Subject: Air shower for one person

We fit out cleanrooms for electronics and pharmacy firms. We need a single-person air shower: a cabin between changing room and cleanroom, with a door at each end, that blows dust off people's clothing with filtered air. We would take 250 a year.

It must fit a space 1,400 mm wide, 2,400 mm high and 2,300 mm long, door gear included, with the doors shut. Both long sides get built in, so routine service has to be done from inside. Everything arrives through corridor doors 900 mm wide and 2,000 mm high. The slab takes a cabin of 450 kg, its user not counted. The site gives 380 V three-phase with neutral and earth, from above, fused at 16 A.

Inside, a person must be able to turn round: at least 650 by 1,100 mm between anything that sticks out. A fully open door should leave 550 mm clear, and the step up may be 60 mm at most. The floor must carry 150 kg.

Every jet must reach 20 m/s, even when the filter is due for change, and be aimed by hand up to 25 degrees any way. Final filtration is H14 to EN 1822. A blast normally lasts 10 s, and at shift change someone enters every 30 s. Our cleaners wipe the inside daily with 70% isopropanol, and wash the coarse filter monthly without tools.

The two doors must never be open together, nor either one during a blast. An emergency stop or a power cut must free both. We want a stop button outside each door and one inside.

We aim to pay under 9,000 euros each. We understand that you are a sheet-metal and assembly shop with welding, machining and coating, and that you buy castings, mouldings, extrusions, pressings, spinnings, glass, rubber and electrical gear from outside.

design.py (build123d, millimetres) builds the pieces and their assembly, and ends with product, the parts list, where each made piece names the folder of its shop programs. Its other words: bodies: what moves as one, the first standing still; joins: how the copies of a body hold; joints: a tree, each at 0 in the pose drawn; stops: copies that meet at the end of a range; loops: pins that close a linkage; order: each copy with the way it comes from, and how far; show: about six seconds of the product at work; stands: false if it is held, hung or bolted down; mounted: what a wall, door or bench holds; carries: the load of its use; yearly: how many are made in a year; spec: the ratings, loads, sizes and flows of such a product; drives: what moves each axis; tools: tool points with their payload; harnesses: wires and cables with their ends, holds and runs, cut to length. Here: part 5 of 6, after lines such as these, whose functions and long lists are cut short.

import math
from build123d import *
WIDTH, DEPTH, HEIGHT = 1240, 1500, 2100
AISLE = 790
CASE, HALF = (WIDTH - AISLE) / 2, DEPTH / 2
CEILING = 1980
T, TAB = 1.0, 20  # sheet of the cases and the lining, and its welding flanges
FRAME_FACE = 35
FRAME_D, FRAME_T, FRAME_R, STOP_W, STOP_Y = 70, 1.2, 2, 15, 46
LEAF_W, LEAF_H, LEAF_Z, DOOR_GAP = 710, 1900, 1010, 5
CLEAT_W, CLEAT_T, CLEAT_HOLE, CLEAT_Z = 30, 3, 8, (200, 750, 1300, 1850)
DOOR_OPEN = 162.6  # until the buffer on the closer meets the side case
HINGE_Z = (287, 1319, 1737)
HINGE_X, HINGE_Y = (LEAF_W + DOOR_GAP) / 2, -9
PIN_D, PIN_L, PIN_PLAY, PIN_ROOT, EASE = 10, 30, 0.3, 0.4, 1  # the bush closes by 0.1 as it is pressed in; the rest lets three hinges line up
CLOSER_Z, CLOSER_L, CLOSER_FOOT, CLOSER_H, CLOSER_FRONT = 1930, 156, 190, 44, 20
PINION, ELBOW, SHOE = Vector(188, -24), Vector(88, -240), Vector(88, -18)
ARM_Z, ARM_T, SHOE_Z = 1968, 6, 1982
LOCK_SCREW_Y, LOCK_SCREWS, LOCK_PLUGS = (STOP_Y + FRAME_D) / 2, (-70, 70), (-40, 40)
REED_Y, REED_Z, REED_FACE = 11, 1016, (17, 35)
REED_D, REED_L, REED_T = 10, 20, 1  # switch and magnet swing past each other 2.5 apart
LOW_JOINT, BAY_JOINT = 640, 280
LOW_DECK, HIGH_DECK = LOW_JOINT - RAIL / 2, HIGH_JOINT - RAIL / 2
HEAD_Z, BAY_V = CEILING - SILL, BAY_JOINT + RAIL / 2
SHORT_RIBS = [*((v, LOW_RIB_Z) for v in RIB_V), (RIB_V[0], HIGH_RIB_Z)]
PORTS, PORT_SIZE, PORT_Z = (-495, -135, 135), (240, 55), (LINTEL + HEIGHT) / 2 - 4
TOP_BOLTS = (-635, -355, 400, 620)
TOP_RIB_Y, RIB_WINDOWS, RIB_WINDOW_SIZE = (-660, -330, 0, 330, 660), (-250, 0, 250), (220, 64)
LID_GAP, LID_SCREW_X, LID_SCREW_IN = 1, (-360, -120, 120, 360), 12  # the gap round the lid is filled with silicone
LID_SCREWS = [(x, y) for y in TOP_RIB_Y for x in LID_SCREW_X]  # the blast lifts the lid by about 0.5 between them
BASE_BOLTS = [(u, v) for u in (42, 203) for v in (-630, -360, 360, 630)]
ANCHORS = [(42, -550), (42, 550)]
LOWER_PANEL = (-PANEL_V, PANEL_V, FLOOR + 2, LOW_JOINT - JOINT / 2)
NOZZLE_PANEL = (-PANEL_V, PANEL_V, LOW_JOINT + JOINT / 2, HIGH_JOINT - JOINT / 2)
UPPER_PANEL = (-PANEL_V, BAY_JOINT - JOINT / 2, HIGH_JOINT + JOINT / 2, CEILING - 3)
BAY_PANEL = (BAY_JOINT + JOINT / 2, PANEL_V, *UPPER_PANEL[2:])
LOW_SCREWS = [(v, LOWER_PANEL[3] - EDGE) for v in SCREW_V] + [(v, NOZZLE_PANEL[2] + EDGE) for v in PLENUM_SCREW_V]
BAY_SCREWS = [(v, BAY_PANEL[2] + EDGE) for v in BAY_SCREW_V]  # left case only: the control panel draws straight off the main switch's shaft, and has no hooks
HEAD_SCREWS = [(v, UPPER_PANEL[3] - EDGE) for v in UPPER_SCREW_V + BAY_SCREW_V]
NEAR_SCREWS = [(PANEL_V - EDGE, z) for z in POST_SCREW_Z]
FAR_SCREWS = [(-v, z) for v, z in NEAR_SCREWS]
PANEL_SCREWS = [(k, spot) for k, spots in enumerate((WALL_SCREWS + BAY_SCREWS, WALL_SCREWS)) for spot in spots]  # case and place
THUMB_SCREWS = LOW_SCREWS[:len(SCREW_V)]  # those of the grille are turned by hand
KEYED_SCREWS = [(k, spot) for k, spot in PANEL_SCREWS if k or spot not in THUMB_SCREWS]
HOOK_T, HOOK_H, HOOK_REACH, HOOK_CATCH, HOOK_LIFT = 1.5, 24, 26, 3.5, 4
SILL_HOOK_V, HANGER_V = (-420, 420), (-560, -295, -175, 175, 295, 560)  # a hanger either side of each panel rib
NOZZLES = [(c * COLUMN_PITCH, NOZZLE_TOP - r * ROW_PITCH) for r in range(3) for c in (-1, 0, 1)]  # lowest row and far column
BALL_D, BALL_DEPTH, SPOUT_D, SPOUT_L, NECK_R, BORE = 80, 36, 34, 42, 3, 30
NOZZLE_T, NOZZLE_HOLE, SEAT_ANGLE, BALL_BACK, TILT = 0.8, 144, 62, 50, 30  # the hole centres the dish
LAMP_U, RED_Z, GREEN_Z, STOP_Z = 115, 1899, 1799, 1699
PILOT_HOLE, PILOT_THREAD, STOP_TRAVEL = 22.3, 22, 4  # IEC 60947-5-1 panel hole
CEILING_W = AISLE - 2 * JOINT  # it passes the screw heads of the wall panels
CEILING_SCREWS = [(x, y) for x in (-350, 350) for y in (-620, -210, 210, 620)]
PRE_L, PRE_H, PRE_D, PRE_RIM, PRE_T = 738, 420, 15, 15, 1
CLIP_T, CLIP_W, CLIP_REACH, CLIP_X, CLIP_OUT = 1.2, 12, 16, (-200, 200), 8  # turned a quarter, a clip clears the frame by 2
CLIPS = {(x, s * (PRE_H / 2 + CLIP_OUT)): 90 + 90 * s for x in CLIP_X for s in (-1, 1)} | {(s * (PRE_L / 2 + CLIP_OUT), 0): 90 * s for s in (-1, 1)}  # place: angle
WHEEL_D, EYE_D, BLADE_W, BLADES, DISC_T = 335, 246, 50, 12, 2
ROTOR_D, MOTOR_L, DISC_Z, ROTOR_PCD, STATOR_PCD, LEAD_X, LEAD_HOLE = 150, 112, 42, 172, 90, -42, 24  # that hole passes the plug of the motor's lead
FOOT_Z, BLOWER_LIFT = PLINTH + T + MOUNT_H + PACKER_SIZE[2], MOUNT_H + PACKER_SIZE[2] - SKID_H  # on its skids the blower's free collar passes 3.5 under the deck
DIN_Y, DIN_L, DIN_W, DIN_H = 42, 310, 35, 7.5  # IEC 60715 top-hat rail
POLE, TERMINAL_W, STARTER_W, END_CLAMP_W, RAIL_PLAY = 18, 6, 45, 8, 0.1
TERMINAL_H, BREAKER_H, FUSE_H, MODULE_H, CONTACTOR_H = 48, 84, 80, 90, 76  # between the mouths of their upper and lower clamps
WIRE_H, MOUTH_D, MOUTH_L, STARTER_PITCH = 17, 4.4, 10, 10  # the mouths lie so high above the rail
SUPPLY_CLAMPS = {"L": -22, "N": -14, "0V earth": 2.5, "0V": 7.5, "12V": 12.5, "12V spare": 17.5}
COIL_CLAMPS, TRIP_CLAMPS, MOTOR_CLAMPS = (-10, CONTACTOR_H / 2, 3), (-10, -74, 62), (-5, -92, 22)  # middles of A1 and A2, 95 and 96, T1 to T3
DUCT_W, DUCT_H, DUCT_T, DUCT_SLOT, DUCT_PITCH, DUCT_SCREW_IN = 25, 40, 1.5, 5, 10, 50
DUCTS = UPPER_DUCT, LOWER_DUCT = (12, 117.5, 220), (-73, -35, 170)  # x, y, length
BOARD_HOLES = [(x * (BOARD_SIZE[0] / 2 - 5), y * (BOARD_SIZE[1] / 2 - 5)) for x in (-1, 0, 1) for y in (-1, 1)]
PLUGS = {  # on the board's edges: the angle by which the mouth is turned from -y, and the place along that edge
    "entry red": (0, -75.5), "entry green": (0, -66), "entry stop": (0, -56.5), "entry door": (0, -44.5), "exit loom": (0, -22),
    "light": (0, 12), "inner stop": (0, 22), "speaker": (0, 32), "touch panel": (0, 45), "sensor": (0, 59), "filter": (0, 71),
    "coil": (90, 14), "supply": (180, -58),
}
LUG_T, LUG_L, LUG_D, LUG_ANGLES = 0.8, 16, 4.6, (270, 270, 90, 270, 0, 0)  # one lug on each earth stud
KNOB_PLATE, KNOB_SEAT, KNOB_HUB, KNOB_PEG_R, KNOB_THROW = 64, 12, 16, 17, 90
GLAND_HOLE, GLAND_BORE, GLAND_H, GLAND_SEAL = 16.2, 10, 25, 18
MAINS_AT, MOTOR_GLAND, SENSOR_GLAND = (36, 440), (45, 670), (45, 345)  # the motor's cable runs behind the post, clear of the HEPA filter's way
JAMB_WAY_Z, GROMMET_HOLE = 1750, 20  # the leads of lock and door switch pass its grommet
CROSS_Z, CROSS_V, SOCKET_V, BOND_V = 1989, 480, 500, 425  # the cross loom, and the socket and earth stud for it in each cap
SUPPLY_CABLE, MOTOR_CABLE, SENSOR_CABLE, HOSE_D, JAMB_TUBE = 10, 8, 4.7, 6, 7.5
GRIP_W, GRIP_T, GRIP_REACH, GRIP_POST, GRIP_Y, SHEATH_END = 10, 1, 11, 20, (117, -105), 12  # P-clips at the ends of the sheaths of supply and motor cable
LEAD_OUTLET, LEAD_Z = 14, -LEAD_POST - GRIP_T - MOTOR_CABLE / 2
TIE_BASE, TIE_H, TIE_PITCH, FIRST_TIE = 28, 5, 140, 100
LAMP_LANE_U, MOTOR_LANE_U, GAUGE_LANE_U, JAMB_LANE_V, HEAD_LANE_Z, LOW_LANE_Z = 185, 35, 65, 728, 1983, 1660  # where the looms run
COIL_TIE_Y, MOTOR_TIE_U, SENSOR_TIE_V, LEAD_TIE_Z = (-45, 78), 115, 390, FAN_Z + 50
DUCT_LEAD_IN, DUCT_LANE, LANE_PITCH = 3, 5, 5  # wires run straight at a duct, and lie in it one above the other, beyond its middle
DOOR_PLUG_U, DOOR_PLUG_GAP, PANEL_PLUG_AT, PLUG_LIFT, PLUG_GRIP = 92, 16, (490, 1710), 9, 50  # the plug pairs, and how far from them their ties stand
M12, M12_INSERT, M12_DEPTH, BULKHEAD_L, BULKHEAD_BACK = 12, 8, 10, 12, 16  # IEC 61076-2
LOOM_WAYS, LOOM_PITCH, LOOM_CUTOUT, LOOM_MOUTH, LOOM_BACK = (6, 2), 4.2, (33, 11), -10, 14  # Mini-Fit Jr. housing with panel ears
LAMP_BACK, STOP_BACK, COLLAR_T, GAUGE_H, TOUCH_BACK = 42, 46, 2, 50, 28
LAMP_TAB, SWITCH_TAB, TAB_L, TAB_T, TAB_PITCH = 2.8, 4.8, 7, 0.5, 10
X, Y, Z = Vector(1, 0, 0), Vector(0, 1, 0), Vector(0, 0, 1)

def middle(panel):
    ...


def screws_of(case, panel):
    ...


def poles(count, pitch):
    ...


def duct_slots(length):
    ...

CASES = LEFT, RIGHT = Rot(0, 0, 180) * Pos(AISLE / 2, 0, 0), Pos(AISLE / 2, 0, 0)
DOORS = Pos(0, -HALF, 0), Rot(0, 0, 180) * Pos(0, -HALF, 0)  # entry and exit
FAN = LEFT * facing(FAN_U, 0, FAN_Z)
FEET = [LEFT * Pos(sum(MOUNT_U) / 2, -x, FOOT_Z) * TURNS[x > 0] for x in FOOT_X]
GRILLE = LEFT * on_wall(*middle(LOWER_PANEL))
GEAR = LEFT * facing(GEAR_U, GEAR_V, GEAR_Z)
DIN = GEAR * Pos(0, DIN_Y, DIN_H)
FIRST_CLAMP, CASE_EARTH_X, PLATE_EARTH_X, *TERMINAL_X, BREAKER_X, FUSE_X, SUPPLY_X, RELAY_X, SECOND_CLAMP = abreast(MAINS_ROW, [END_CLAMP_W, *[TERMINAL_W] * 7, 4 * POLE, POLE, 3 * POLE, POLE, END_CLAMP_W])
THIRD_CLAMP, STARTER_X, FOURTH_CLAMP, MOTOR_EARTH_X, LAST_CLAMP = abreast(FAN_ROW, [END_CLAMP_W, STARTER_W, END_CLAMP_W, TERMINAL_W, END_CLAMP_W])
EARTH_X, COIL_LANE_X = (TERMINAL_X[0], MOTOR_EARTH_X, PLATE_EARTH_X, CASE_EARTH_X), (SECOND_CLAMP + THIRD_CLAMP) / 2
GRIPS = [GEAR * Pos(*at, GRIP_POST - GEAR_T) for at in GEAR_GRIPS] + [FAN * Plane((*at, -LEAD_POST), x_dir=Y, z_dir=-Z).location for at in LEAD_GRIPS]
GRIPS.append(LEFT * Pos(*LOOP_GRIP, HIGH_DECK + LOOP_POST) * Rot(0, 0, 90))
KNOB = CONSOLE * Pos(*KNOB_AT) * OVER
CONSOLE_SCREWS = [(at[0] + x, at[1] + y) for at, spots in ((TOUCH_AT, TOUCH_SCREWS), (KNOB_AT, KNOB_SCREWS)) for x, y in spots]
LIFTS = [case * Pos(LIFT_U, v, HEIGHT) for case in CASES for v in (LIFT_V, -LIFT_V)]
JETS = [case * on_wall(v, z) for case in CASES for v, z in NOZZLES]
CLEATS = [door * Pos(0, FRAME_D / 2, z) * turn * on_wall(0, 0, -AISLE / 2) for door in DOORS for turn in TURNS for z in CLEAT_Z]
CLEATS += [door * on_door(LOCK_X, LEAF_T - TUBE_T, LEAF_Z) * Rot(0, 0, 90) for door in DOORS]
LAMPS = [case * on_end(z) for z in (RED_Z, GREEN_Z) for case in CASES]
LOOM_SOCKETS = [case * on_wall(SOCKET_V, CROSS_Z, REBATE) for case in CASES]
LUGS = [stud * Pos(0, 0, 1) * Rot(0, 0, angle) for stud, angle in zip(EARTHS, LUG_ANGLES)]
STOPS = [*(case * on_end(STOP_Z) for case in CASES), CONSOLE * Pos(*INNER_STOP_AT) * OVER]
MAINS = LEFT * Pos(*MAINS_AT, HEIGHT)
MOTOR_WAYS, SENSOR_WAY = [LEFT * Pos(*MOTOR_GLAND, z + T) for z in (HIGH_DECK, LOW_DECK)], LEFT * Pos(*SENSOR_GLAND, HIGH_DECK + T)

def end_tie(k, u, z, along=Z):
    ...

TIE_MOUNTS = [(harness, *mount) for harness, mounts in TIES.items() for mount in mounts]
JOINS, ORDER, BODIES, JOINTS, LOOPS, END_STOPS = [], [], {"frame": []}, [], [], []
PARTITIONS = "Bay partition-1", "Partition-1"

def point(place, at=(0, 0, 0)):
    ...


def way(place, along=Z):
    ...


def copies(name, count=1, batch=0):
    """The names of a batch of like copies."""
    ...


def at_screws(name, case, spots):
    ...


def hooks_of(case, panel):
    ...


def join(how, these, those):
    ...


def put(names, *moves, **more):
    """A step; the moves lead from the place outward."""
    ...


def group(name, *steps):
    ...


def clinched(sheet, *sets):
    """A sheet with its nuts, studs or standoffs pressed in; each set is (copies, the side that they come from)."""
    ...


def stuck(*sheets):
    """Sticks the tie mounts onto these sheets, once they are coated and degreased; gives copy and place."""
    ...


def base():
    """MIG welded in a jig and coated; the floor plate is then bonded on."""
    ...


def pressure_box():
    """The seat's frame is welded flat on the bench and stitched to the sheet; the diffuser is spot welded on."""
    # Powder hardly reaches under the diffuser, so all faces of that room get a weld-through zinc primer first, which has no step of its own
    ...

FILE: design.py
def side_case(k, pan, low, high, cap):
    """Spot and stitch welded. Pan, decks and cap slide into the skins from their ends. The rivet nuts of the wall panels are set after drilling and coating."""
    # After coating, the seams of all three cases get a bead of silicone, which isn't drawn
    out, along, drop = way(CASES[k], X), way(CASES[k], Y), Z * HEIGHT
    near, far, ribs, partition = f"Control skin-{k + 1}", f"Plain skin-{k + 1}", copies("Wall rib", 2, k), PARTITIONS[k]
    near_post, far_post, backing, hangers = f"Near post-{k + 1}", f"Far post-{k + 1}", f"Stop backing-{k + 1}", copies("Panel hanger", len(HANGER_V), k)

    def half(sheet, post):
        join("weld", post, sheet)
        return group(sheet + " with post", put(sheet), put(post, out * 60))

    for rail, spots in ((near_post, NEAR_SCREWS), (far_post, FAR_SCREWS), (low, LOW_SCREWS), (cap, HEAD_SCREWS)):
        join("crimp", at_screws("Panel nut", k, spots), rail)
    join("weld", hangers, high)
    join("weld", [pan, low, high, cap], [near, far])
    *low_ribs, high_rib = copies("Short rib", len(SHORT_RIBS), k)
    join("weld", [far, ribs[1], low_ribs[1], partition], near)
    join("weld", [ribs[0], low_ribs[0], high_rib, backing], far)
    join("weld", partition, [high, cap, f"Apron stop-{k + 1}"])
    brackets, lifting_nuts = copies("Lifting bracket", 2, k), copies("Lifting nut", 2, k)
    for bracket, lifting_nut in zip(brackets, lifting_nuts):
        join("weld", bracket, [cap, lifting_nut])
    box, rails = [], []
    high_deck = group(high + " with hangers", put(clinched(high, ([*copies("Earth stud", 2), "Loop standoff-1"], -Z)) if CASES[k] is LEFT else high), put(hangers, -Z * 30))
    if CASES[k] is LEFT:
        # Welded tight all round, and its studs are set with thread sealant; beads and sealant aren't drawn
        join("weld", "Pressure box-1", [near, far, low, high, *copies("Filter ledge", 5)])
        join("weld", "Diffuser-1", [near, far])
        join("weld", copies("Gear rail", 2), near)
        join("weld", copies("Nipple nut", 2), high)
        join("crimp", at_screws("Panel nut", k, BAY_SCREWS), high)
        high_deck = group(high + " with tappings", put(high_deck), put(copies("Nipple nut", 2), -Z * 30))
        join("weld", copies("Blower skid", 2), pan)
        pan = group(pan + " with skids", put(clinched(pan, (copies("Mount nut", 4), -Z))), put(copies("Blower skid", 2), Z * 60))
        partition = clinched(partition, (copies("Switch nut", 2), -along))
        box = [put(pressure_box(), drop), put(copies("Filter ledge", 5), -out * CASE)]
        rails = [put(clinched(f"Gear rail-{n + 1}", (copies("Plate nut", 2, n), out)), -out * 2 * CASE) for n in range(2)]
    roof = group(cap + " with partition", put(clinched(cap, (f"Earth stud-{k + 5}", out))), put(brackets, -Z * 30, out * 40, -Z * 200), put(lifting_nuts, -Z * 200),
                 put(partition, -Z * 200), put(f"Apron stop-{k + 1}", out * 40, -Z * 200))
    return group(f"side case {k + 1}", put(half(near, near_post)), put(half(far, far_post), -along * 80),
                 put(low, -Z * (LOW_JOINT + 60)), put(pan, -Z * 80), put(low_ribs, -out * 2 * CASE), *box, put(ribs, drop),
                 put(high_deck, drop), put([high_rib, backing], drop), *rails, put(roof, Z * 600))


def top_case():
    """Pan and ribs are spot welded, and coated while open. The tie mounts of the cross loom stick to its underside."""
    ribs = copies("Top rib", len(TOP_RIB_Y))
    join("weld", ribs, "Top pan-1")
    pan = clinched("Top pan-1", (copies("Top nut", 4, 0), X), (copies("Top nut", 4, 1), -X), (copies("Ceiling standoff", len(CEILING_SCREWS)), Z))
    return group("top case", put(pan), put([clinched(rib, (copies("Lid nut", len(LID_SCREW_X), k), -Z)) for k, rib in enumerate(ribs)], Z * 150),
                 put("Top lid-1", Z * 80), put(copies("Lid screw", len(LID_SCREWS)), Z * 30), put(stuck("Top pan-1"), -Z * 40))


def ceiling():
    """It goes in last, once the cross loom is laid: slanted through the entry frame, then swung up. The light is plugged in on the way."""
    unit = group("ceiling", put(clinched("Ceiling-1", (copies("Light nut", 4), Z))), put("Ceiling light-1", -Z * 40), put(copies("Light screw", 4), -Z * 30))
    return [put(unit, -Z * 25, X * 150, -Z * 75, -Y * (DEPTH + 200), turn={"at": [-CEILING_W / 2, 0, CEILING], "axis": Y, "angle": 60}),
            *(carried_in(copies("Ceiling screw", len(CEILING_SCREWS) // 2, k), k, -Z * 60) for k in (0, 1))]


def blower():
    front, blades, feet = way(FAN), copies("Impeller blade", BLADES), copies("Blower foot", 2)
    sides = ["Scroll back-1", "Scroll front-1"]
    join("weld", ["Scroll wrapper-1", "Outlet flange-1", *feet], sides)
    join("weld", "Outlet flange-1", "Scroll wrapper-1")
    join("weld", blades, ["Impeller disc-1", "Impeller shroud-1"])
    join("glue", "Outlet collar-1", "Outlet flange-1")
    join("press", copies("Bearing outer ring", 2), "Motor stator-1")
    join("press", copies("Bearing inner ring", 2), "Motor rotor-1")
    BODIES["impeller"] = ["Motor rotor-1", "Impeller disc-1", "Impeller shroud-1", *blades, *copies("Impeller washer", 6), *copies("Impeller screw", 6), *copies("Bearing inner ring", 2)]
    JOINTS.append({"name": "fan", "type": "hinge", "on": "frame", "moves": "impeller", "at": point(FAN, (0, 0, MOTOR_L / 2)), "axis": -front})
    scroll = group("scroll", put(clinched(sides[0], (copies("Lead standoff", 2), front))), put("Scroll wrapper-1", front * 40), put(clinched(sides[1], (copies("Inlet nut", 6), -front)), front * 40),
                   put("Outlet flange-1", Z * 40), put(feet, -Z * 60))
    # The wheel is balanced on its motor, with clip weights that aren't drawn; the motor is delivered in one piece with its bearings
    wheel = group("impeller", put("Impeller disc-1"), put(blades, front * 40), put("Impeller shroud-1", front * 40))
    motor = group("motor", put("Motor stator-1"), put(["Bearing outer ring-1", "Bearing inner ring-1"], -front * 40),
                  put(["Bearing outer ring-2", "Bearing inner ring-2"], front * 40), put("Motor rotor-1", front * 130))
    return group("blower", put(scroll), put(motor, front * 150), *(put(copies(name, 4), -front * 30) for name in ("Motor washer", "Motor bolt")),
                 *(put(name, -front * 30) for pair in zip(copies("Motor cable clamp", 3)[1:], copies("Cable screw", 2, 1)) for name in pair),
                 put(wheel, front * 150), *(put(copies(name, 6), front * 150) for name in ("Impeller washer", "Impeller screw")),
                 put("Inlet ring-1", front * 40), put("Inlet guard-1", front * 40), *(put(copies(name, 6), front * 30) for name in ("Inlet washer", "Inlet screw")),
                 put("Outlet collar-1", Z * 30))


def filter_cell(kind):
    """Four mitred bars, potted onto the media."""
    media, long, short = f"{kind} media-1", copies(f"{kind} long bar", 2), copies(f"{kind} short bar", 2)
    join("glue", long + short, media)
    join("glue", long, short)
    return [put(media), put(long[0], -Z * 40), put(long[1], Z * 40), put(short[0], -Y * 40), put(short[1], Y * 40)]


def spacers(k, panel):
    """The spacers of a wall panel, pressed in from its face."""
    return at_screws("Panel spacer", k, screws_of(k, panel)), way(CASES[k], -X)


def bare_panel(k, name, panel, *inserts):
    """A wall panel with its spacers and other inserts; one that hangs also gets its hooks."""
    steps = [put(clinched(name, *inserts, spacers(k, panel)))]
    if hooks := hooks_of(k, panel):
        join("weld", hooks, name)
        steps.append(put(hooks, way(CASES[k], X) * 40))
    return steps


def gasket(name, k, panel):
    join("glue", f"{name}-{k + 1}", panel)
    return put(f"{name}-{k + 1}", way(CASES[k], X) * 80)


def nozzle_wall(k, panel, *more):
    back, count, rings = way(CASES[k], X), len(NOZZLES), []
    for n in range(k * count + 1, (k + 1) * count + 1):
        rings.append(clinched(f"Nozzle ring-{n}", (copies("Nozzle standoff", 3, n - 1), back)))
        BODIES[f"nozzle {n}"] = [f"Nozzle ball-{n}"]
        JOINTS.append({"name": f"nozzle {n}", "type": "ball", "on": "frame", "moves": f"nozzle {n}", "at": point(JETS[n - 1], (0, 0, BALL_DEPTH)), "axis": -back,
                       "range": {"tilt": [-TILT, TILT], "lean": [-TILT, TILT], "turn": [-180, 180]}, "holds_by": [f"Nozzle liner-{n}", f"Nozzle ball-{n}"]})
    join("glue", copies("Panel rib", 2, k) + copies("Nozzle gasket", count, k), panel)
    return group(f"nozzle wall {k + 1}", *bare_panel(k, panel, NOZZLE_PANEL),
                 put(copies("Panel rib", 2, k), back * 40), put(copies("Nozzle socket", count, k), -back * 40),
                 *(put(copies(name, count, k), back * 90) for name in ("Nozzle ball", "Nozzle liner", "Nozzle gasket")), put(rings, back * 90),
                 put(copies("Nozzle screw", 3 * count, k), -back * 70), gasket("Plenum gasket", k, panel), *more)


def grille():
    """It hooks over the sill and is held by four thumb screws; the turn clips free the prefilter without a tool."""
    for n, at in enumerate(CLIPS, 1):
        BODIES[f"clip {n}"] = [f"Turn clip-{n}"]
        JOINTS.append({"name": f"clip {n}", "type": "hinge", "on": "frame", "moves": f"clip {n}", "at": point(GRILLE, (*at, T + PRE_D + CLIP_T / 2)), "axis": way(GRILLE),
                       "holds_by": [f"Clip washer-{n}", f"Turn clip-{n}"]})
    return group("grille", *bare_panel(0, "Return grille-1", LOWER_PANEL, (copies("Clip standoff", len(CLIPS)), X)), put(copies("Clip spacer", len(CLIPS)), -X * 30),
                 put(group("prefilter", *filter_cell("Prefilter")), -X * 40),
                 *(put(copies(name, len(CLIPS)), -X * 30) for name in ("Turn clip", "Clip washer", "Clip screw")), gasket("Lower gasket", 0, "Return grille-1"))

def stop_unit(k):
    n, out = k + 1, way(STOPS[k])
    unit = [f"Stop switch-{n}", f"Stop button-{n}"]
    BODIES[f"stop button {n}"] = unit[1:]
    JOINTS.append({"name": f"stop {n}", "type": "slide", "on": "frame", "moves": f"stop button {n}", "at": point(STOPS[k], (0, 0, 9)), "axis": -out, "range": [0, STOP_TRAVEL], "holds_by": unit})
    END_STOPS.extend({"joint": f"stop {n}", "at": end, "between": unit[::-1]} for end in (0, STOP_TRAVEL))
    return [put(group(f"stop {n}", put(unit), put(f"Stop collar-{n}", -out * 90)), out * 60), put(f"Bezel nut-{len(LAMPS) + n}", -out * 150)]


def earthing(n):
    """Toothed washer, lug and nut of an earth stud. On deck and caps, the stud and a spot of 16 round it are masked for coating."""
    return [f"Earth {part}-{n}" for part in ("washer", "lug", "nut")]


def console():
    """The control panel. Its earth wire goes on last, while it is held before the bay."""
    screws, handle = len(CONSOLE_SCREWS), ["Isolator knob-1", "Isolator plate-1"]
    BODIES["main switch"] = ["Isolator knob-1", "Breaker shaft-1"]
    JOINTS.append({"name": "main switch", "type": "hinge", "on": "frame", "moves": "main switch", "at": point(KNOB, (0, 0, KNOB_SEAT / 2)), "axis": way(KNOB),
                   "range": [0, KNOB_THROW], "holds_by": ["Main breaker-1", "Breaker shaft-1"]})
    END_STOPS.extend({"joint": "main switch", "at": end, "between": handle} for end in (0, KNOB_THROW))
    panel = bare_panel(0, "Control panel-1", BAY_PANEL, (copies("Console nut", screws), -X), ([*copies("Speaker stud", 2), "Earth stud-4"], X))
    return group("console", *panel, put("Touch panel-1", X * 50), put(handle, X * 50), put(copies("Console screw", screws), X * 50), put("Speaker-1", -X * 40),
                 put(copies("Speaker nut", 2), -X * 40), put(stuck("Control panel-1"), -X * 40), *stop_unit(2), gasket("Bay gasket", 0, "Control panel-1"),
                 *(put(name, -X * 40) for name in earthing(4)))


def switchgear():
    """Built and wired on the bench. The lower duct stays open for the earth wire of the case."""
    clipped = [*copies("Terminal", 4), *copies("Earth terminal", len(EARTH_X)), "Main breaker-1", "Fuse holder-1", "Power supply-1", "Phase relay-1", "Motor starter-1", *copies("End clamp", 5)]
    ducts, covers = ["Upper duct-1", "Lower duct-1"], ["Upper duct cover-1", "Lower duct cover-1"]
    join("snap", clipped, "DIN rail-1")
    for duct, cover in zip(ducts, covers):
        join("snap", cover, duct)
    plate = clinched("Gear plate-1", ([*copies("Rail nut", 2), *copies("Duct nut", 4), *copies("Board standoff", len(BOARD_HOLES)), *copies("Cable standoff", 2), "Earth stud-3"], -X))
    return group("switchgear", put(plate), put(["DIN rail-1", "Control board-1", *ducts, *stuck("Gear plate-1")], X * 40),
                 put([*copies("Rail screw", 2), *copies("Duct screw", 4), *copies("Board screw", len(BOARD_HOLES))], X * 60),
                 *(put([name, *["Breaker shaft-1"] * (name == "Main breaker-1")], X * 100) for name in clipped), *(put(name, X * 40) for name in (*earthing(3), covers[0])))


def hinge_halves(k, side, barrel, toward):
    """Three flags, each welded to its barrel and screwed on; side 0 is the jamb, 1 the leaf."""
    # These screws, and those of handles, closer and lock, are set with thread-locking compound, which has no join of its own
    steps = []
    for h in range(3 * k, 3 * k + 3):
        flag, knuckle, bush = f"Hinge flag-{2 * h + side + 1}", f"{barrel}-{h + 1}", f"Hinge bush-{h + 1}"
        join("weld", flag, knuckle)
        half = [put(flag), put(knuckle, way(DOORS[k], -Y) * 30)]
        if side:
            join("press", bush, knuckle)
            half.append(put(bush, -Z * 50))
        steps += [put(group(knuckle + " with flag", *half), toward * 40), put(copies("Hinge screw", 3, 2 * h + side), toward * 40)]
    return steps


def cleats(count, batch):
    """A batch of cleats, each with its nut projection welded on."""
    units = []
    for n in range(batch * count + 1, (batch + 1) * count + 1):
        join("weld", f"Cleat nut-{n}", f"Cleat-{n}")
        units.append(group(f"Cleat-{n} with nut", put(f"Cleat-{n}"), put(f"Cleat nut-{n}", way(CLEATS[n - 1]) * 20)))
    return units


def door_frame(k):
    """TIG welded at the mitres; cleats and backing plates are welded in first."""
    n, right, out = k + 1, way(DOORS[k], X), way(DOORS[k], -Y)
    lock, hinge, head, backings = f"Lock jamb-{n}", f"Hinge jamb-{n}", f"Frame head-{n}", copies("Hinge backing", 6, k)[::2]
    join("weld", f"Shoe backing-{n}", head)
    join("weld", [head, *copies("Cleat", 4, 2 * k), f"Lock backing-{n}"], lock)
    join("weld", [head, *copies("Cleat", 4, 2 * k + 1), *backings], hinge)
    join("glue", f"Door seal-{n}", [lock, hinge, head])
    join("snap", f"Door switch-{n}", lock)
    join("press", f"Lead bush-{n}", f"Lock backing-{n}")
    return group(f"door frame {n}", put(head), put(f"Shoe backing-{n}", Z * 60), put(lock, -right * 80), put(f"Lock backing-{n}", -right * 80), put(hinge, right * 80),
                 put(backings, right * 60), put(cleats(4, 2 * k), -right * 30), put(cleats(4, 2 * k + 1), right * 30),
                 put(f"Door seal-{n}", out * 80), *hinge_halves(k, 0, "Hinge pin", -right), put([f"Lead bush-{n}", *stuck(lock)], -right * 80),
                 put([f"Lock magnet-{n}", f"Door switch-{n}"], right * 40), put(copies("Magnet screw", 2, k), right * 60))


def beads(k, face, how):
    """The eight beads of one face of a leaf, each on its stile or rail."""
    n, side = k + 1, way(DOORS[k], Y if face else -Y)
    long, short = ([name for light in (0, 1) for name in copies(kind, 2, 4 * k + 2 * light + face)] for kind in ("Long bead", "Short bead"))
    stiles = ["Hinge stile", "Lock stile"] if face else ["Lock stile", "Hinge stile"]
    for name, bar in zip(long + short, [*stiles, *stiles, "Top rail", "Middle rail", "Middle rail", "Bottom rail"]):
        join(how, name, f"{bar}-{n}")
    return [put(long, side * 40), put(short, side * 40)]


def members(name):
    """All copies in a group."""
    if not name.startswith("@"):
        return [name]
    return [copy for entry in ORDER if entry.get("group") == name[1:] for step in entry["steps"] for part in step["put"] for copy in members(part)]


def door_leaf(k):
    """A TIG-welded border with plug-welded backing plates. The outer beads are tacked in.
    The inner ones are bedded in structural MS polymer after glazing, and are cut out to change a pane: 1000 N on the pane shear their laps with 0.03 MPa."""
    n, right, out = k + 1, way(DOORS[k], X), way(DOORS[k], -Y)
    lock, hinge, top, bottom, mid = (f"{name}-{n}" for name in ("Lock stile", "Hinge stile", "Top rail", "Bottom rail", "Middle rail"))
    backings, cleat, plugs, skins = copies("Hinge backing", 6, k)[1::2], f"Cleat-{4 * len(CLEAT_Z) + n}", copies("Handle plug", 2, k), copies("Infill skin", 2, k)
    join("weld", [top, bottom, mid], [lock, hinge])
    join("weld", backings, hinge)
    join("weld", cleat, lock)
    join("weld", f"Closer backing-{n}", top)
    outer, inner, ferrules = f"Door handle-{n}", f"Door handle-{len(DOORS) + n}", copies("Handle ferrule", 2, k)
    join("weld", plugs, outer)
    join("weld", ferrules, inner)
    join("glue", skins, f"Infill core-{n}")
    join("glue", f"Door sweep-{n}", bottom)
    join("glue", f"Closer buffer-{n}", f"Closer body-{n}")
    join("snap", f"Door magnet-{n}", lock)
    # "wound": the glazing channel comes off a coil and is pushed onto the pane's edge all round
    glass = group(f"window {n}", put(f"Window pane-{n}"), put(f"Glazing gasket-{2 * k + 1}", in_place="wound"))
    infill = group(f"infill {n}", put(f"Infill core-{n}"), put(skins[0], out * 20), put(skins[1], -out * 20), put(f"Glazing gasket-{2 * k + 2}", in_place="wound"))
    outer_handle = group(f"outer handle {n}", put(outer), put(plugs, -out * 40))
    inner_handle = group(f"inner handle {n}", put(inner), put(ferrules, out * 40))
    return group(f"leaf {n}", put(top), put(f"Closer backing-{n}", right * 300), put(group(f"hinge stile {n}", put(hinge), put(backings, Z * LEAF_H)), right * 80),
                 put(mid, -right * 80), put(group(f"lock stile {n}", put(lock), put(cleats(1, 4 * len(CLEAT_Z) + k), Z * LEAF_H)), -right * 80), put(bottom, -Z * 80),
                 *beads(k, 0, "weld"), put(glass, -out * 60), put(infill, -out * 60), *beads(k, 1, "glue"), put(f"Door sweep-{n}", -Z * 20),
                 *hinge_halves(k, 1, "Hinge socket", right), put(f"Door magnet-{n}", -right * 40),
                 put(copies("Handle spigot", 2, k), -out * 60), put(outer_handle, out * 30), put(copies("Handle bolt", 2, k), -out * 100),
                 put(inner_handle, -out * 50), put(copies("Handle set screw", 2, k), -Z * 20),
                 *(put(f"{name}-{n}", -out * 30) for name in ("Armature pad", "Lock armature", "Armature screw")),
                 put([f"Closer body-{n}", f"Closer pinion-{n}"], out * 30), put(copies("Closer screw", 4, k), out * 60), put(f"Closer buffer-{n}", out * 30))


def hung_door(k, name):
    """The leaf is dropped onto its pins while open. Leaf, closer arm, link and frame make a four-bar."""
    n, door, leaf = k + 1, DOORS[k], door_leaf(k)
    pivot = {"at": point(door, (HINGE_X, HINGE_Y, HINGE_Z[1])), "axis": Z}
    BODIES[f"{name} door"] = [copy for copy in members(leaf) if copy != f"Closer pinion-{n}"]
    BODIES[f"{name} arm"] = [f"{part}-{n}" for part in ("Closer pinion", "Closer arm", "Arm washer", "Arm screw")]
    BODIES[f"{name} link"] = [f"Closer link-{n}"]
    # The closer's spring shuts the door, and its backcheck brakes it before the end stop; both are inside the bought unit and aren't listed
    JOINTS.append({"name": f"{name} door", "type": "hinge", "on": "frame", "moves": f"{name} door", **pivot, "range": [0, DOOR_OPEN]})
    JOINTS.append({"name": f"{name} closer", "type": "hinge", "on": f"{name} door", "moves": f"{name} arm", "at": point(door, PINION + Z * CLOSER_Z), "axis": Z})
    JOINTS.append({"name": f"{name} elbow", "type": "hinge", "on": f"{name} arm", "moves": f"{name} link", "at": point(door, ELBOW + Z * SHOE_Z), "axis": Z})
    LOOPS.append({"between": [f"{name} link", "frame"], "at": point(door, SHOE + Z * SHOE_Z), "axis": Z})
    END_STOPS.append({"joint": f"{name} door", "at": DOOR_OPEN, "between": [f"Closer buffer-{n}", f"Plain skin-{2 - k}"]})
    END_STOPS.append({"joint": f"{name} door", "at": 0, "between": [f"Lock armature-{n}", f"Lock magnet-{n}"]})
    return [put(leaf, Z * (PIN_L + 5), way(door, -Y) * 100, turn={**pivot, "angle": 90}), put([f"Closer {part}-{n}" for part in ("arm", "link", "shoe")], Z * 160),
            put(copies("Shoe screw", 2, k), way(door, -Y) * 30), put(f"Arm washer-{n}", Z * 140), put(f"Arm screw-{n}", Z * 140)]


def fitted_case(k, pan, low, high, cap):
    """A coated side case with its lamps and stop button; the left one also takes blower, sockets and switchgear. Each is wired before it goes onto the base."""
    n, aisle, end, skin = k + 1, way(CASES[k], -X), way(CASES[k], Y), f"Control skin-{k + 1}"
    legends = copies("Legend plate", 4)[k::2]
    join("snap", f"Grommet-{n}", skin)
    join("snap", f"Loom socket-{n}", cap)
    join("glue", legends, skin)
    steps = [put(side_case(k, pan, low, high, cap)), put(at_screws("Panel nut", k, [spot for case, spot in PANEL_SCREWS if case == k]), aisle * 30)]
    for name, at in stuck(skin, high, cap, PARTITIONS[k], *copies("Short rib", len(SHORT_RIBS), k)).items():
        opening = CASES[k] * Pos(CASE / 2, *middle(BAY_PANEL if at.position.Z > HIGH_DECK else NOZZLE_PANEL if at.position.Z > LOW_DECK else LOWER_PANEL))
        steps.append(put(name, way(at) * 60, opening.position - at.position - way(at) * 60, aisle * CASE))
    steps += [put(f"Grommet-{n}", -aisle * 20), put([f"Red lamp-{n}", f"Green lamp-{n}", *legends], end * 60), put(copies("Bezel nut", 4)[k::2], -end * 150), *stop_unit(k)]
    if CASES[k] is LEFT:
        join("glue", "Sound pad-1", "Plain skin-1")
        join("glue", "Sound pad-2", skin)
        steps += [put(["Mains inlet-1", "Gland-1", "Blower socket-1"], Z * 80, -end * 60, aisle * CASE), put(copies("Gland nut", 3), -Z * 170, -end * 60, aisle * CASE),
                  put(["Sensor socket-1", *copies("Hose nipple", 2)], Z * 80, aisle * CASE), put("Gland nut-4", -Z * 170, aisle * CASE),
                  put("Sound pad-1", aisle * 60, end * 240, aisle * CASE), put("Sound pad-2", aisle * 60, -end * 240, aisle * CASE),
                  *(put(names, end * 60, -Z * 120, aisle * CASE) for names in ("Pressure switch-1", copies("Switch screw", 2))),
                  put(copies("Rubber mount", 4), Z * 50), put(blower(), -Z * BLOWER_LIFT, aisle * CASE),
                  *(put(packer, way(foot, Y) * 40, aisle * CASE) for packer, foot in zip(copies("Blower packer", 2), FEET)), *(put(copies(name, 4), Z * 50) for name in ("Mount washer", "Mount bolt")),
                  *(put(names, aisle * CASE) for names in (switchgear(), copies("Plate screw", 4), "Cable clamp-1", "Cable screw-1", "Motor cable clamp-1", "Cable screw-2")),
                  *(put(names, Z * 80, -end * 80, aisle * CASE) for names in (*zip(earthing(1), earthing(2)), "Loop clamp-1", "Cable screw-5")),
                  *(put(names, aisle * CASE) for names in ("Lower duct cover-1", copies("Clamp stud", 4), copies("Stud nut", 4)))]
    return group(f"fitted case {n}", *steps, put(f"Loom socket-{n}", -aisle * 40, -Z * 80, aisle * CASE))


def carried_in(names, k, *moves, drop=0):
    """Through the entry frame, under its head, and sideways to the wall of a case."""
    return put(names, *moves, way(CASES[k], -X) * (AISLE / 2 - 110), *[-Z * drop] * bool(drop), -Y * (DEPTH + 200))


def closed(k, unit, panel):
    drop, unhook = 60 * (panel[3] > HEAD_Z), [Z * HOOK_LIFT] * bool(hooks_of(k, panel))
    keyed = [f"Panel screw-{n}" for n, (case, spot) in enumerate(KEYED_SCREWS, 1) if case == k and spot in screws_of(k, panel)]
    return [carried_in(unit, k, *unhook, drop=drop), carried_in(keyed or copies("Grille screw", len(THUMB_SCREWS)), k, drop=drop)]


def blanked(k, name, kind, panel):
    """A plain wall panel gets its spacers and its gasket, and is screwed on."""
    return closed(k, group(name + " with gasket", *bare_panel(k, name, panel), gasket(kind, k, name)), panel)


def footed(k):
    """The base bolts go in finger-tight while the side case is held upright, so that it can't tip; their slots still let it slide."""
    return [carried_in(copies(name, len(BASE_BOLTS), k), k, Z * 60) for name in ("Base washer", "Base bolt")]


def bolted(k):
    """A side case is screwed to the door frames and the top case, and only then tightened on the base."""
    into = way(CASES[k], X) * 30
    return [*(carried_in(copies("Jamb screw", 4, batch), k, into, way(door, Y) * 120) for door, batch in zip(DOORS, (k, 3 - k))),
            *(carried_in(copies(name, len(TOP_BOLTS), k), k, into, -Z * 150) for name in ("Top washer", "Top bolt"))]


def cabin():
    """Door frames and top case are set against the left case, and the right case is slid up to them, so nothing is forced into a gap."""
    join("glue", "HEPA gasket-1", copies("HEPA long bar", 2) + copies("HEPA short bar", 2))
    hepa = group("HEPA filter", *filter_cell("HEPA"), put("HEPA gasket-1", -X * 20))
    return [
        put(base()),
        put(fitted_case(0, "Blower pan-1", "Blower deck-1", "Gland deck-1", "Supply cap-1"), Z * 100), *footed(0),
        put(door_frame(0), X * 40), put(door_frame(1), X * 40), put(top_case(), X * 20, Z * 200), *bolted(0),
        put(fitted_case(1, "Case pan-1", "Lower deck-1", "Upper deck-1", "Case cap-1"), X * 2 * CASE), *footed(1), *bolted(1),
        # The anchors are set on site, through the openings of grille and lower panel
        *(carried_in(copies(name, len(ANCHORS), k), k, Z * 100) for name in ("Floor anchor", "Anchor washer", "Anchor nut") for k in (0, 1)),
        put(copies("Blanking screw", len(LIFTS)), Z * 30),
        put(copies("Port trim", 2 * len(PORTS)), in_place="wound"),  # cut from a coil and pushed onto the port's edge
        *(carried_in(name, k, way(case, -X) * 30, -Z * 80) for k, case in enumerate(CASES) for name in earthing(k + 5)),
        *(carried_in(names, 0) for names in (copies("Clamp sleeve", 4), hepa, copies("Clamp bar", 2), copies("Clamp washer", 4), copies("Clamp nut", 4))),
        *closed(0, nozzle_wall(0, "Filter panel-1", put("Infrared sensor-1", X * 60), put("Sensor nut-1", -X * 80), put(stuck("Filter panel-1", "Panel rib-2"), -X * 40)), NOZZLE_PANEL),
        *closed(1, nozzle_wall(1, "Nozzle panel-1"), NOZZLE_PANEL),
        *blanked(0, "Upper panel-1", "Upper gasket", UPPER_PANEL), *blanked(1, "Upper panel-2", "Upper gasket", UPPER_PANEL),
        *closed(0, console(), BAY_PANEL), *blanked(1, "Service panel-1", "Bay gasket", BAY_PANEL),
        *closed(0, grille(), LOWER_PANEL), *blanked(1, "Lower panel-1", "Lower gasket", LOWER_PANEL),
        *ceiling(), *hung_door(0, "entry"), *hung_door(1, "exit"),
    ]


ORDER += cabin()

# ---------------------------------------------------------------- wiring

PHASES = {"L1": "brown", "L2": "black", "L3": "grey"}
EARTH_WIRE = "2.5 mm2 green-yellow"
MAINS_A, MOTOR_A, CONTROL_A, RELAY_A, BOARD_A = 4, 3.4, 0.6, 0.02, 3.1
CHAIN_A, LOCK_A, COIL_A, LIGHT_A, LAMP_A, TOUCH_A, SPEAKER_A, SENSOR_A, SIGNAL_A = 1.11, 0.33, 0.45, 1.5, 0.02, 0.17, 0.13, 0.03, 0.002
ON_BENCH, IN_BAY = "End clamp-5", "Plate screw-4"
LOOM_PLUG = "Mini-Fit 2x6"
DOOR_PLUGS = {"lock": ("Mini-Fit 2", -1, 45), "switch": ("Micro-Fit 2", 1, 47)}  # family, the side on which each lies, and the free length behind each half

# The mains clamps on the rail (X1 terminals, Q1 breaker, F1 fuse, G1 supply, K1 contactor, K2 phase relay): device, place, and the duct's slot for the wire
CLAMPS = {"X1 PE": ("Earth terminal-1", EARTH_X[0], -TERMINAL_H / 2, 2), "G1 0V": ("Power supply-1", SUPPLY_X + SUPPLY_CLAMPS["0V earth"], -MODULE_H / 2, None)}
for k, pole in enumerate((*PHASES, "N")):
    CLAMPS[f"X1 {pole}"] = f"Terminal-{k + 1}", TERMINAL_X[k + 1], -TERMINAL_H / 2, 2 + k
    for side, y, first in (("in", -1, 6), ("out", 1, 0)):
        CLAMPS[f"Q1 {pole} {side}"] = "Main breaker-1", BREAKER_X + poles(4, POLE)[k], y * BREAKER_H / 2, first + (0, 1, 3, 5)[k]
for k, pole in enumerate(PHASES):
    CLAMPS[f"K1 {pole}"] = "Motor starter-1", STARTER_X + poles(4, STARTER_PITCH)[k], CONTACTOR_H / 2, 18 + k
    CLAMPS[f"K2 {pole}"] = "Phase relay-1", RELAY_X + poles(3, POLE / 3)[k], MODULE_H / 2, 13 + k
for k, pole in enumerate("LN"):
    for side, y, first in (("in", 1, 6), ("out", -1, 12)):
        CLAMPS[f"F1 {pole} {side}"] = "Fuse holder-1", FUSE_X + poles(2, POLE / 2)[k], y * FUSE_H / 2, first + k
    CLAMPS[f"G1 {pole}"] = "Power supply-1", SUPPLY_X + SUPPLY_CLAMPS[pole], -MODULE_H / 2, 14 + k


def spots(place, *points):
    return [point(place, at) for at in points]


def wire_end(copy, by, place, at=(0, 0, 0), out=Z, row=X, **more):
    return {"on": copy, "by": by, "at": point(place, at), "out": way(place, out), "row": way(place, row), **more}


def board_plug(name, **more):
    return {"board": "Control board-1", "ref": f"J{list(PLUGS).index(name) + 1}", **more}


def ferrule(copy, x, y, z=WIRE_H, **more):
    """In a clamp of a device on the rail."""
    return wire_end(copy, "ferrule", DIN, (x, y, z), Y * math.copysign(1, y), **more)


def ferrules(copy, at, pitch, *pins):
    """In a row of its clamps."""
    return ferrule(copy, *at, pins={pin: point(DIN, Vector(at) + X * x) for pin, x in zip(pins, poles(len(pins), pitch))})


def lug(n, **more):
    return wire_end(f"Earth stud-{n}", "ring M5", LUGS[n - 1], (LUG_L, 0, LUG_D / 2 + 0.1), X, Z, drawn=f"Earth lug-{n}", **more)


def spades(copy, width, place, z):
    return wire_end(copy, f"spade {width}", place, (0, 0, z), Z * math.copysign(1, z), pitch=TAB_PITCH)


def coupler(family, place, out, mate, **more):
    """One half of a latching plug pair that lies along a sheet, beside a tie."""
    return {"by": family, "at": point(place, (0, 0, PLUG_LIFT)), "out": way(place, X * out), "row": way(place, Y), "mates": mate, **more}


def door_coupler(k, load, out, mate, **more):
    family, side, _ = DOOR_PLUGS[load]
    return coupler(family, end_tie(k, DOOR_PLUG_U, JAMB_WAY_Z + side * DOOR_PLUG_GAP / 2, X)[1], out, mate, **more)


def tied(lane, *bundles, side=0):
    """The cable ties t1, t2 ... of a harness, round bundles so thick; two harnesses on the same mounts lie side by side."""
    mounts = [(n, at) for n, (name, _, at) in enumerate(TIE_MOUNTS, 1) if name == lane]
    return {f"t{k}": {"tie": f"Cable clip-{n}", "at": point(at, (0, side * d / 2, TIE_H + d / 2)), "along": way(at, X)}
            for k, ((n, at), d) in enumerate(zip(mounts, bundles, strict=True), 1)}


def in_line(first, last):
    """From tie to tie along a straight row, with a millimetre to spare."""
    return [item for k in range(first, last + 1) for item in (f"t{k}", TIE_PITCH + 1)][:-1]


def gripped(k, cable):
    clips = "Cable clamp-1", *copies("Motor cable clamp", 3), "Loop clamp-1"
    return {"by": clips[k], "at": point(GRIPS[k], (-GRIP_REACH, 0, GRIP_T + cable / 2)), "along": way(GRIPS[k], Y)}


def stripped(k, cable, side):
    """Where a sheath ends, just past its P-clip."""
    return {"by": "strip", "at": point(GRIPS[k], (-GRIP_REACH, side * SHEATH_END, GRIP_T + cable / 2)), "along": way(GRIPS[k], Y * side)}


def ducted(start, end, lane, length):
    """A run between two clamps on the rail: square through the slots of a duct, or in at its open end, and along it at a height of its own."""
    side = math.copysign(1, CLAMPS[start][2])
    name, (x, y, duct_l) = ("Upper duct-1", UPPER_DUCT) if side > 0 else ("Lower duct-1", LOWER_DUCT)
    z, rise = DIN_H + WIRE_H, lane * LANE_PITCH

    def leg(clamp):
        slot = CLAMPS[clamp][3]
        at = x + (duct_l / 2 + DUCT_LEAD_IN if slot is None else duct_slots(duct_l)[slot])
        return [(at, y - side * (DUCT_W / 2 + DUCT_LEAD_IN), z + rise / 3), (at, y + side * DUCT_LANE, z + rise)]

    return {"via": [start, length, *spots(GEAR, *leg(start), *leg(end)[::-1]), end], "dressed": True, "in": name}


def rail_wires(net, wire, *links):
    """The wires of one net; each link is (clamp, clamp, amps, lane, length). Two wires in one clamp share a twin ferrule."""
    ends = {name: ferrule(*CLAMPS[name][:3]) for link in links for name in link[:2]}
    return {"name": "Gear " + net.replace(">", " to "), "after": ON_BENCH, "ends": ends, "runs": [ducted(a, b, lane, length) for a, b, _, lane, length in links],
            "wires": [[net, f"{a}.1", f"{b}.1", wire, amps] for a, b, amps, *_ in links]}


def gear_wiring():
    """What is wired on the gear plate before it goes into the bay."""
    bottom, minus, plus = -MODULE_H / 2, SUPPLY_CLAMPS["0V"], SUPPLY_CLAMPS["12V"]
    return [
        rail_wires("L1", "2.5 mm2 600 V brown", ("X1 L1", "Q1 L1 in", MAINS_A, 2, 123)),
        rail_wires("L2", "2.5 mm2 600 V black", ("X1 L2", "Q1 L2 in", MAINS_A, 1, 120)),
        rail_wires("L3", "2.5 mm2 600 V grey", ("X1 L3", "Q1 L3 in", MAINS_A, 0, 129)),
        rail_wires("N", "2.5 mm2 600 V blue", ("X1 N", "Q1 N in", CONTROL_A, -1, 141)),
        rail_wires("1L1", "1.5 mm2 600 V brown", ("Q1 L1 out", "K1 L1", MOTOR_A, -3, 251), ("K1 L1", "K2 L1", RELAY_A, 0, 111)),
        rail_wires("1L2", "1.5 mm2 600 V black", ("Q1 L2 out", "K1 L2", MOTOR_A, -2, 247), ("K1 L2", "K2 L2", RELAY_A, 1, 111)),
        rail_wires("1L3", "1.5 mm2 600 V grey", ("Q1 L3 out", "K1 L3", MOTOR_A, -1, 234), ("K1 L3", "K2 L3", RELAY_A, 2, 114), ("Q1 L3 out", "F1 L in", CONTROL_A, 2, 95)),
        rail_wires("1N", "1.5 mm2 600 V blue", ("Q1 N out", "F1 N in", CONTROL_A, 0, 81)),
        rail_wires("2L3", "0.75 mm2 600 V grey", ("F1 L out", "G1 L", CONTROL_A, 1, 84)),
        rail_wires("2N", "0.75 mm2 600 V blue", ("F1 N out", "G1 N", CONTROL_A, 0, 82)),
        rail_wires("GND>PE", "1.5 mm2 600 V green-yellow", ("G1 0V", "X1 PE", 0, -2, 223)),
        {"name": "Gear 12 V", "after": ON_BENCH,
         "ends": {"supply": ferrules("Power supply-1", (SUPPLY_X + (minus + plus) / 2, bottom, WIRE_H), plus - minus, "0V", "12V"), "board": board_plug("supply")},
         "runs": [["supply", 42, "board"]],
         "wires": [["VIN", "supply.12V", "board.1", "0.75 mm2 red", BOARD_A], ["GND", "supply.0V", "board.2", "0.75 mm2 black", BOARD_A]]},
        {"name": "Coil circuit", "after": ON_BENCH,
         "ends": {"board": board_plug("coil"), "relay": ferrules("Phase relay-1", (RELAY_X, bottom, WIRE_H), POLE * 2 / 3, "11", "14"),
                  "trip": ferrules("Motor starter-1", X * STARTER_X + TRIP_CLAMPS, STARTER_PITCH, "95", "96"),
                  "coil": ferrules("Motor starter-1", X * STARTER_X + COIL_CLAMPS, STARTER_PITCH, "A1", "A2")},
         "holds": {**tied("Coil circuit", 2, 2.6), "y": {"at": point(GEAR, (COIL_LANE_X, COIL_TIE_Y[0] + 10, TIE_H + 1)), "along": Z}},
         "runs": [["board", 37, "t1", 10, "y", 42, "relay"], ["y", 125, *spots(GEAR, (COIL_LANE_X, -22, 35), (76, -45, 62), (90, -60, 69)), "trip"],
                  {"via": ["y", 117, point(DIN, (COIL_LANE_X, 0, 8)), "t2"], "cover": "sleeve"}, ["t2", 53, point(GEAR, (82, 98, 10)), "coil"]],
         "wires": [["SAFE", "board.3", "relay.11", "AWG24 PTFE orange", COIL_A], ["PHASES_OK", "relay.14", "trip.95", "AWG24 PTFE orange", COIL_A],
                   ["COIL", "trip.96", "coil.A1", "AWG24 PTFE orange", COIL_A], ["FAN", "coil.A2", "board.2", "AWG24 PTFE violet", COIL_A]]},
    ]


def power_wiring():
    """From the inlet to the terminals, and from the starter to the motor. The blower unplugs under its deck; the fourth contact there is the leading earth."""
    cores = {"PE": "green-yellow", **PHASES, "N": "blue"}
    blocks = zip(cores, ["Earth terminal-4", *copies("Terminal", 4)], [CASE_EARTH_X, *TERMINAL_X[1:]])
    motor = [[net, pin, pin, colour, MOTOR_A * (net != "PE")] for net, pin, colour in zip(("U", "V", "W", "PE"), "1234", (*PHASES.values(), cores["PE"]))]
    return [
        {"name": "Mains tail", "after": IN_BAY,
         "ends": {"inlet": wire_end("Mains inlet-1", "lead", MAINS, (0, 0, -8), -Z), "sheath": stripped(0, SUPPLY_CABLE, -1),
                  **{net: ferrule(copy, x, TERMINAL_H / 2) for net, copy, x in blocks}},
         "holds": {"clamp": gripped(0, SUPPLY_CABLE)},
         "runs": [["inlet", 305, *spots(LEFT, (70, 480, 2035), (145, 560, 2015)), "clamp", SHEATH_END, "sheath"],
                  *(["sheath", length, net] for net, length in zip(cores, (50, 36, 35, 36, 38)))],  # the earth core is the last to pull tight
         "cables": [{"kind": "5x2.5 cable", "d": SUPPLY_CABLE, "from": "inlet", "to": "sheath", "cores": [[net, net, net, colour, MAINS_A * (net != "PE")] for net, colour in cores.items()]}],
         "wires": [[net, f"sheath.{net}", f"{net}.1", f"2.5 mm2 {colour}", MAINS_A * (net != "PE")] for net, colour in cores.items()]},
        {"name": "Motor cable", "after": IN_BAY,
         "ends": {"socket": wire_end("Blower socket-1", "lead", MOTOR_WAYS[1], (0, 0, BULKHEAD_BACK)), "sheath": stripped(1, MOTOR_CABLE, 1),
                  "starter": ferrules("Motor starter-1", X * STARTER_X + MOTOR_CLAMPS, STARTER_PITCH, "T1", "T2", "T3"), "earth": ferrule("Earth terminal-2", MOTOR_EARTH_X, -TERMINAL_H / 2)},
         "holds": {"clamp": gripped(1, MOTOR_CABLE), "gland": {"by": "Gland-1", "at": point(MOTOR_WAYS[0], (0, 0, GLAND_SEAL)), "along": Z}, **tied("Motor cable", *[MOTOR_CABLE] * 10)},
         "runs": [["sheath", SHEATH_END, "clamp", 115, "t1", 114, "t2", 101, "t3", 185, point(LEFT, (MOTOR_GLAND[0], 635, 1685)), "gland", 141, *in_line(4, 10), 114, "socket"],
                  ["sheath", 41, "starter"], ["sheath", 125, point(GEAR, (MOTOR_EARTH_X, -50, DIN_H + WIRE_H)), "earth"]],
         "cables": [{"kind": "4x1.5 cable", "d": MOTOR_CABLE, "from": "sheath", "to": "socket", "cores": motor}],
         "wires": [[net, f"sheath.{pin}", "earth.1" if net == "PE" else f"starter.T{pin}", f"1.5 mm2 {colour}", amps] for net, pin, _, colour, amps in motor]},
        {"name": "Motor lead", "after": "Motor bolt-4",
         "ends": {"motor": wire_end("Motor stator-1", "lead", FAN, (LEAD_X - LEAD_OUTLET / 2, 0, LEAD_Z), -X, Y),
                  "plug": wire_end("Blower socket-1", "M12 power 4", MOTOR_WAYS[1], (0, 0, -BULKHEAD_L), -Z, amps=12, after="Mount bolt-4")},
         "holds": {"c1": gripped(2, MOTOR_CABLE), "c2": gripped(3, MOTOR_CABLE), "t1": {**tied("Motor lead", MOTOR_CABLE)["t1"], "after": "Mount bolt-4"}},
         "runs": [["motor", 91, "c1", 141, "c2", 122, "t1", 440, point(LEFT, (90, 600, 410)), "plug"]],  # slack between c2 and t1, where the blower moves on its mounts
         "cables": [{"kind": "4x1.5 cable", "d": MOTOR_CABLE, "from": "motor", "to": "plug", "cores": motor}]},
    ]


def earth_wiring():
    """From the rail's earth terminals across the lower duct to the gear plate and the left case."""
    x, y, length = LOWER_DUCT
    case, plate = ([(x + slot, y + side * (DUCT_W / 2 + DUCT_LEAD_IN), DIN_H + WIRE_H) for side in (1, -1)] for slot in duct_slots(length)[:2])
    return [
        {"name": "Plate earth", "after": "Earth lug-3", "ends": {"rail": ferrule("Earth terminal-3", PLATE_EARTH_X, -TERMINAL_H / 2), "stud": lug(3)},
         "runs": [{"via": ["rail", 106, *spots(GEAR, *plate), "stud"], "dressed": True}], "wires": [["PE", "rail.1", "stud.1", EARTH_WIRE]]},
        {"name": "Case earth", "after": "Earth lug-1", "ends": {"rail": ferrule("Earth terminal-4", CASE_EARTH_X, -TERMINAL_H / 2), "stud": lug(1)},
         "runs": [{"via": ["rail", 221, *spots(GEAR, *case), point(LUGS[0], (45, 0, 30)), "stud"], "dressed": True}], "wires": [["PE", "rail.1", "stud.1", EARTH_WIRE]]},
    ]

def end_wires(k):
    """The ten wires of one end of the cabin, in the order of the loom sockets' pins: load and pin, net, wire, current."""
    n = k + 1
    loads = {"stop": [(net, "AWG18 yellow", CHAIN_A) for net in ("+12V", "STOP1", "STOP2")[k:k + 2]],
             "red": [("+12V", "AWG22 red", LAMP_A), (f"RED{n}", "AWG22 pink", LAMP_A)], "green": [("+12V", "AWG22 red", LAMP_A), (f"GREEN{n}", "AWG22 grey", LAMP_A)],
             "lock": [("SAFE", "AWG22 orange", LOCK_A), (f"LOCK{n}", "AWG22 violet", LOCK_A)], "switch": [(f"DOOR{n}", "AWG22 white", SIGNAL_A), ("GND", "AWG22 black", SIGNAL_A)]}
    return [(load, pin, *wire) for load, wires in loads.items() for pin, wire in enumerate(wires, 1)]


LIGHT_WIRES = [("light", 1, "+12V", "AWG22 red", LIGHT_A), ("light", 2, "LIGHT", "AWG22 black", LIGHT_A)]


def door_leads(k, name):
    """Lock and door switch each have a tube up the jamb, through which a new lead can be drawn."""
    n, case, joined = k + 1, CASES[k], ("Jamb screw-1", "Jamb screw-9")[k]
    units = {"lock": (f"Lock magnet-{n}", (-FRAME_FACE - STOP_W, HALF - LOCK_SCREW_Y, LEAF_Z), 145, [(-25, 692, 1008), (-15, 705, 1050)]),
             "switch": (f"Door switch-{n}", (REED_L - FRAME_FACE, HALF - REED_Y, REED_Z), 108, [(-7, 738, 1035)])}
    for load, (copy, at, length, bend) in units.items():
        _, side, tail = DOOR_PLUGS[load]
        holds = tied(f"{name} door", *[JAMB_TUBE] * 5, 3.2, side=side)
        holds["t6"]["after"] = joined
        yield {"name": f"{name} {load}", "after": f"Magnet screw-{2 * n}", "holds": holds,
               "ends": {load: wire_end(copy, "lead", case, at, X, Y), "plug": door_coupler(k, load, -1, f"{name} loom.{load}", after=joined, fitted_in_place=True)},
               "runs": [[load, length, *spots(case, *bend), "t1"], {"via": in_line(1, 5), "cover": "conduit 5"},
                        ["t5", 130 + 3 * side, point(case, (0, JAMB_LANE_V + 2 * side, JAMB_WAY_Z + 2 * side)), "t6", tail, "plug"]],
               "wires": [[net, f"{load}.{pin}", f"plug.{pin}", wire, amps] for of, pin, net, wire, amps in end_wires(k) if of == load]}


def case_loom(k, name, cap, *bundles):
    """What both side cases have: a trunk up the end wall to the socket in the cap, and branches to stop button, lamps and door."""
    n, case = k + 1, CASES[k]
    ends = {"socket": wire_end(cap, LOOM_PLUG, LOOM_SOCKETS[k], (0, 0, LOOM_BACK), drawn=f"Loom socket-{n}", mates=f"Cross loom.{name.lower()}"),
            "stop": spades(f"Stop switch-{n}", SWITCH_TAB, STOPS[k], COLLAR_T - STOP_BACK), "red": spades(f"Red lamp-{n}", LAMP_TAB, LAMPS[k], -LAMP_BACK),
            "green": spades(f"Green lamp-{n}", LAMP_TAB, LAMPS[k + 2], -LAMP_BACK), **{load: door_coupler(k, load, 1, f"{name} {load}.plug") for load in DOOR_PLUGS}}
    trunk = ["socket", 90, point(case, (45, SOCKET_V + 20, CROSS_Z)), "t2", 71, "t3", 148, "t4", 120, "t5", 91, "t6", 101, "t7"]
    loads = enumerate((("red", RED_Z), ("green", GREEN_Z), ("stop", STOP_Z)), 5 if k else 6)  # the exit end is fed from above, the entry end from below
    runs = [{"via": trunk, "cover": "ties"}, ["t6" if k else "t8", 120, "t1"], *(["t1", tail, load] for load, (*_, tail) in DOOR_PLUGS.items()),
            *([f"t{t}", 148, *spots(case, (170, 700, z), (135, 675, z)), load] for t, (load, z) in loads)]
    return {"name": f"{name} loom", "after": f"Loom socket-{n}", "ends": ends, "holds": tied(f"{name} loom", *bundles), "runs": runs}


def entry_loom():
    """From six plugs of the board; the wires of the exit end and the light go on to the socket."""
    loom = case_loom(0, "Entry", "Supply cap-1", 3.7, *[6.5] * 4, 7, 7.5, 9.5, 9.5, 7.5)
    plugs = {"J1": ("entry red", "t9", 88), "J2": ("entry green", "t9", 94), "J3": ("entry stop", "t9", 100),
             "J4": ("entry door", "t10", 72), "J5": ("exit loom", "t10", 80), "J6": ("light", "t10", 104)}
    for ref, (plug, hold, length) in plugs.items():
        loom["ends"][ref] = board_plug(plug, keyed=f"label {ref}")
        loom["runs"].append([ref, length, hold])
    loom["runs"].append({"via": ["t7", 91, "t8", 122, "t9", 56, "t10"], "cover": "ties"})
    first = {"red": ("J1", 0), "green": ("J2", 0), "stop": ("J3", 0), "lock": ("J4", 0), "switch": ("J4", 2)}
    loom["wires"] = [[net, f"{first[load][0]}.{first[load][1] + pin}", f"{load}.{pin}", wire, amps] for load, pin, net, wire, amps in end_wires(0)]
    for n, (load, pin, net, wire, amps) in enumerate(end_wires(1) + LIGHT_WIRES, 1):  # an XH contact takes AWG22 at most
        loom["wires"].append([net, f"J6.{pin}" if load == "light" else f"J5.{n}", f"socket.{n}", wire.replace("AWG18", "AWG22"), amps])
    return loom
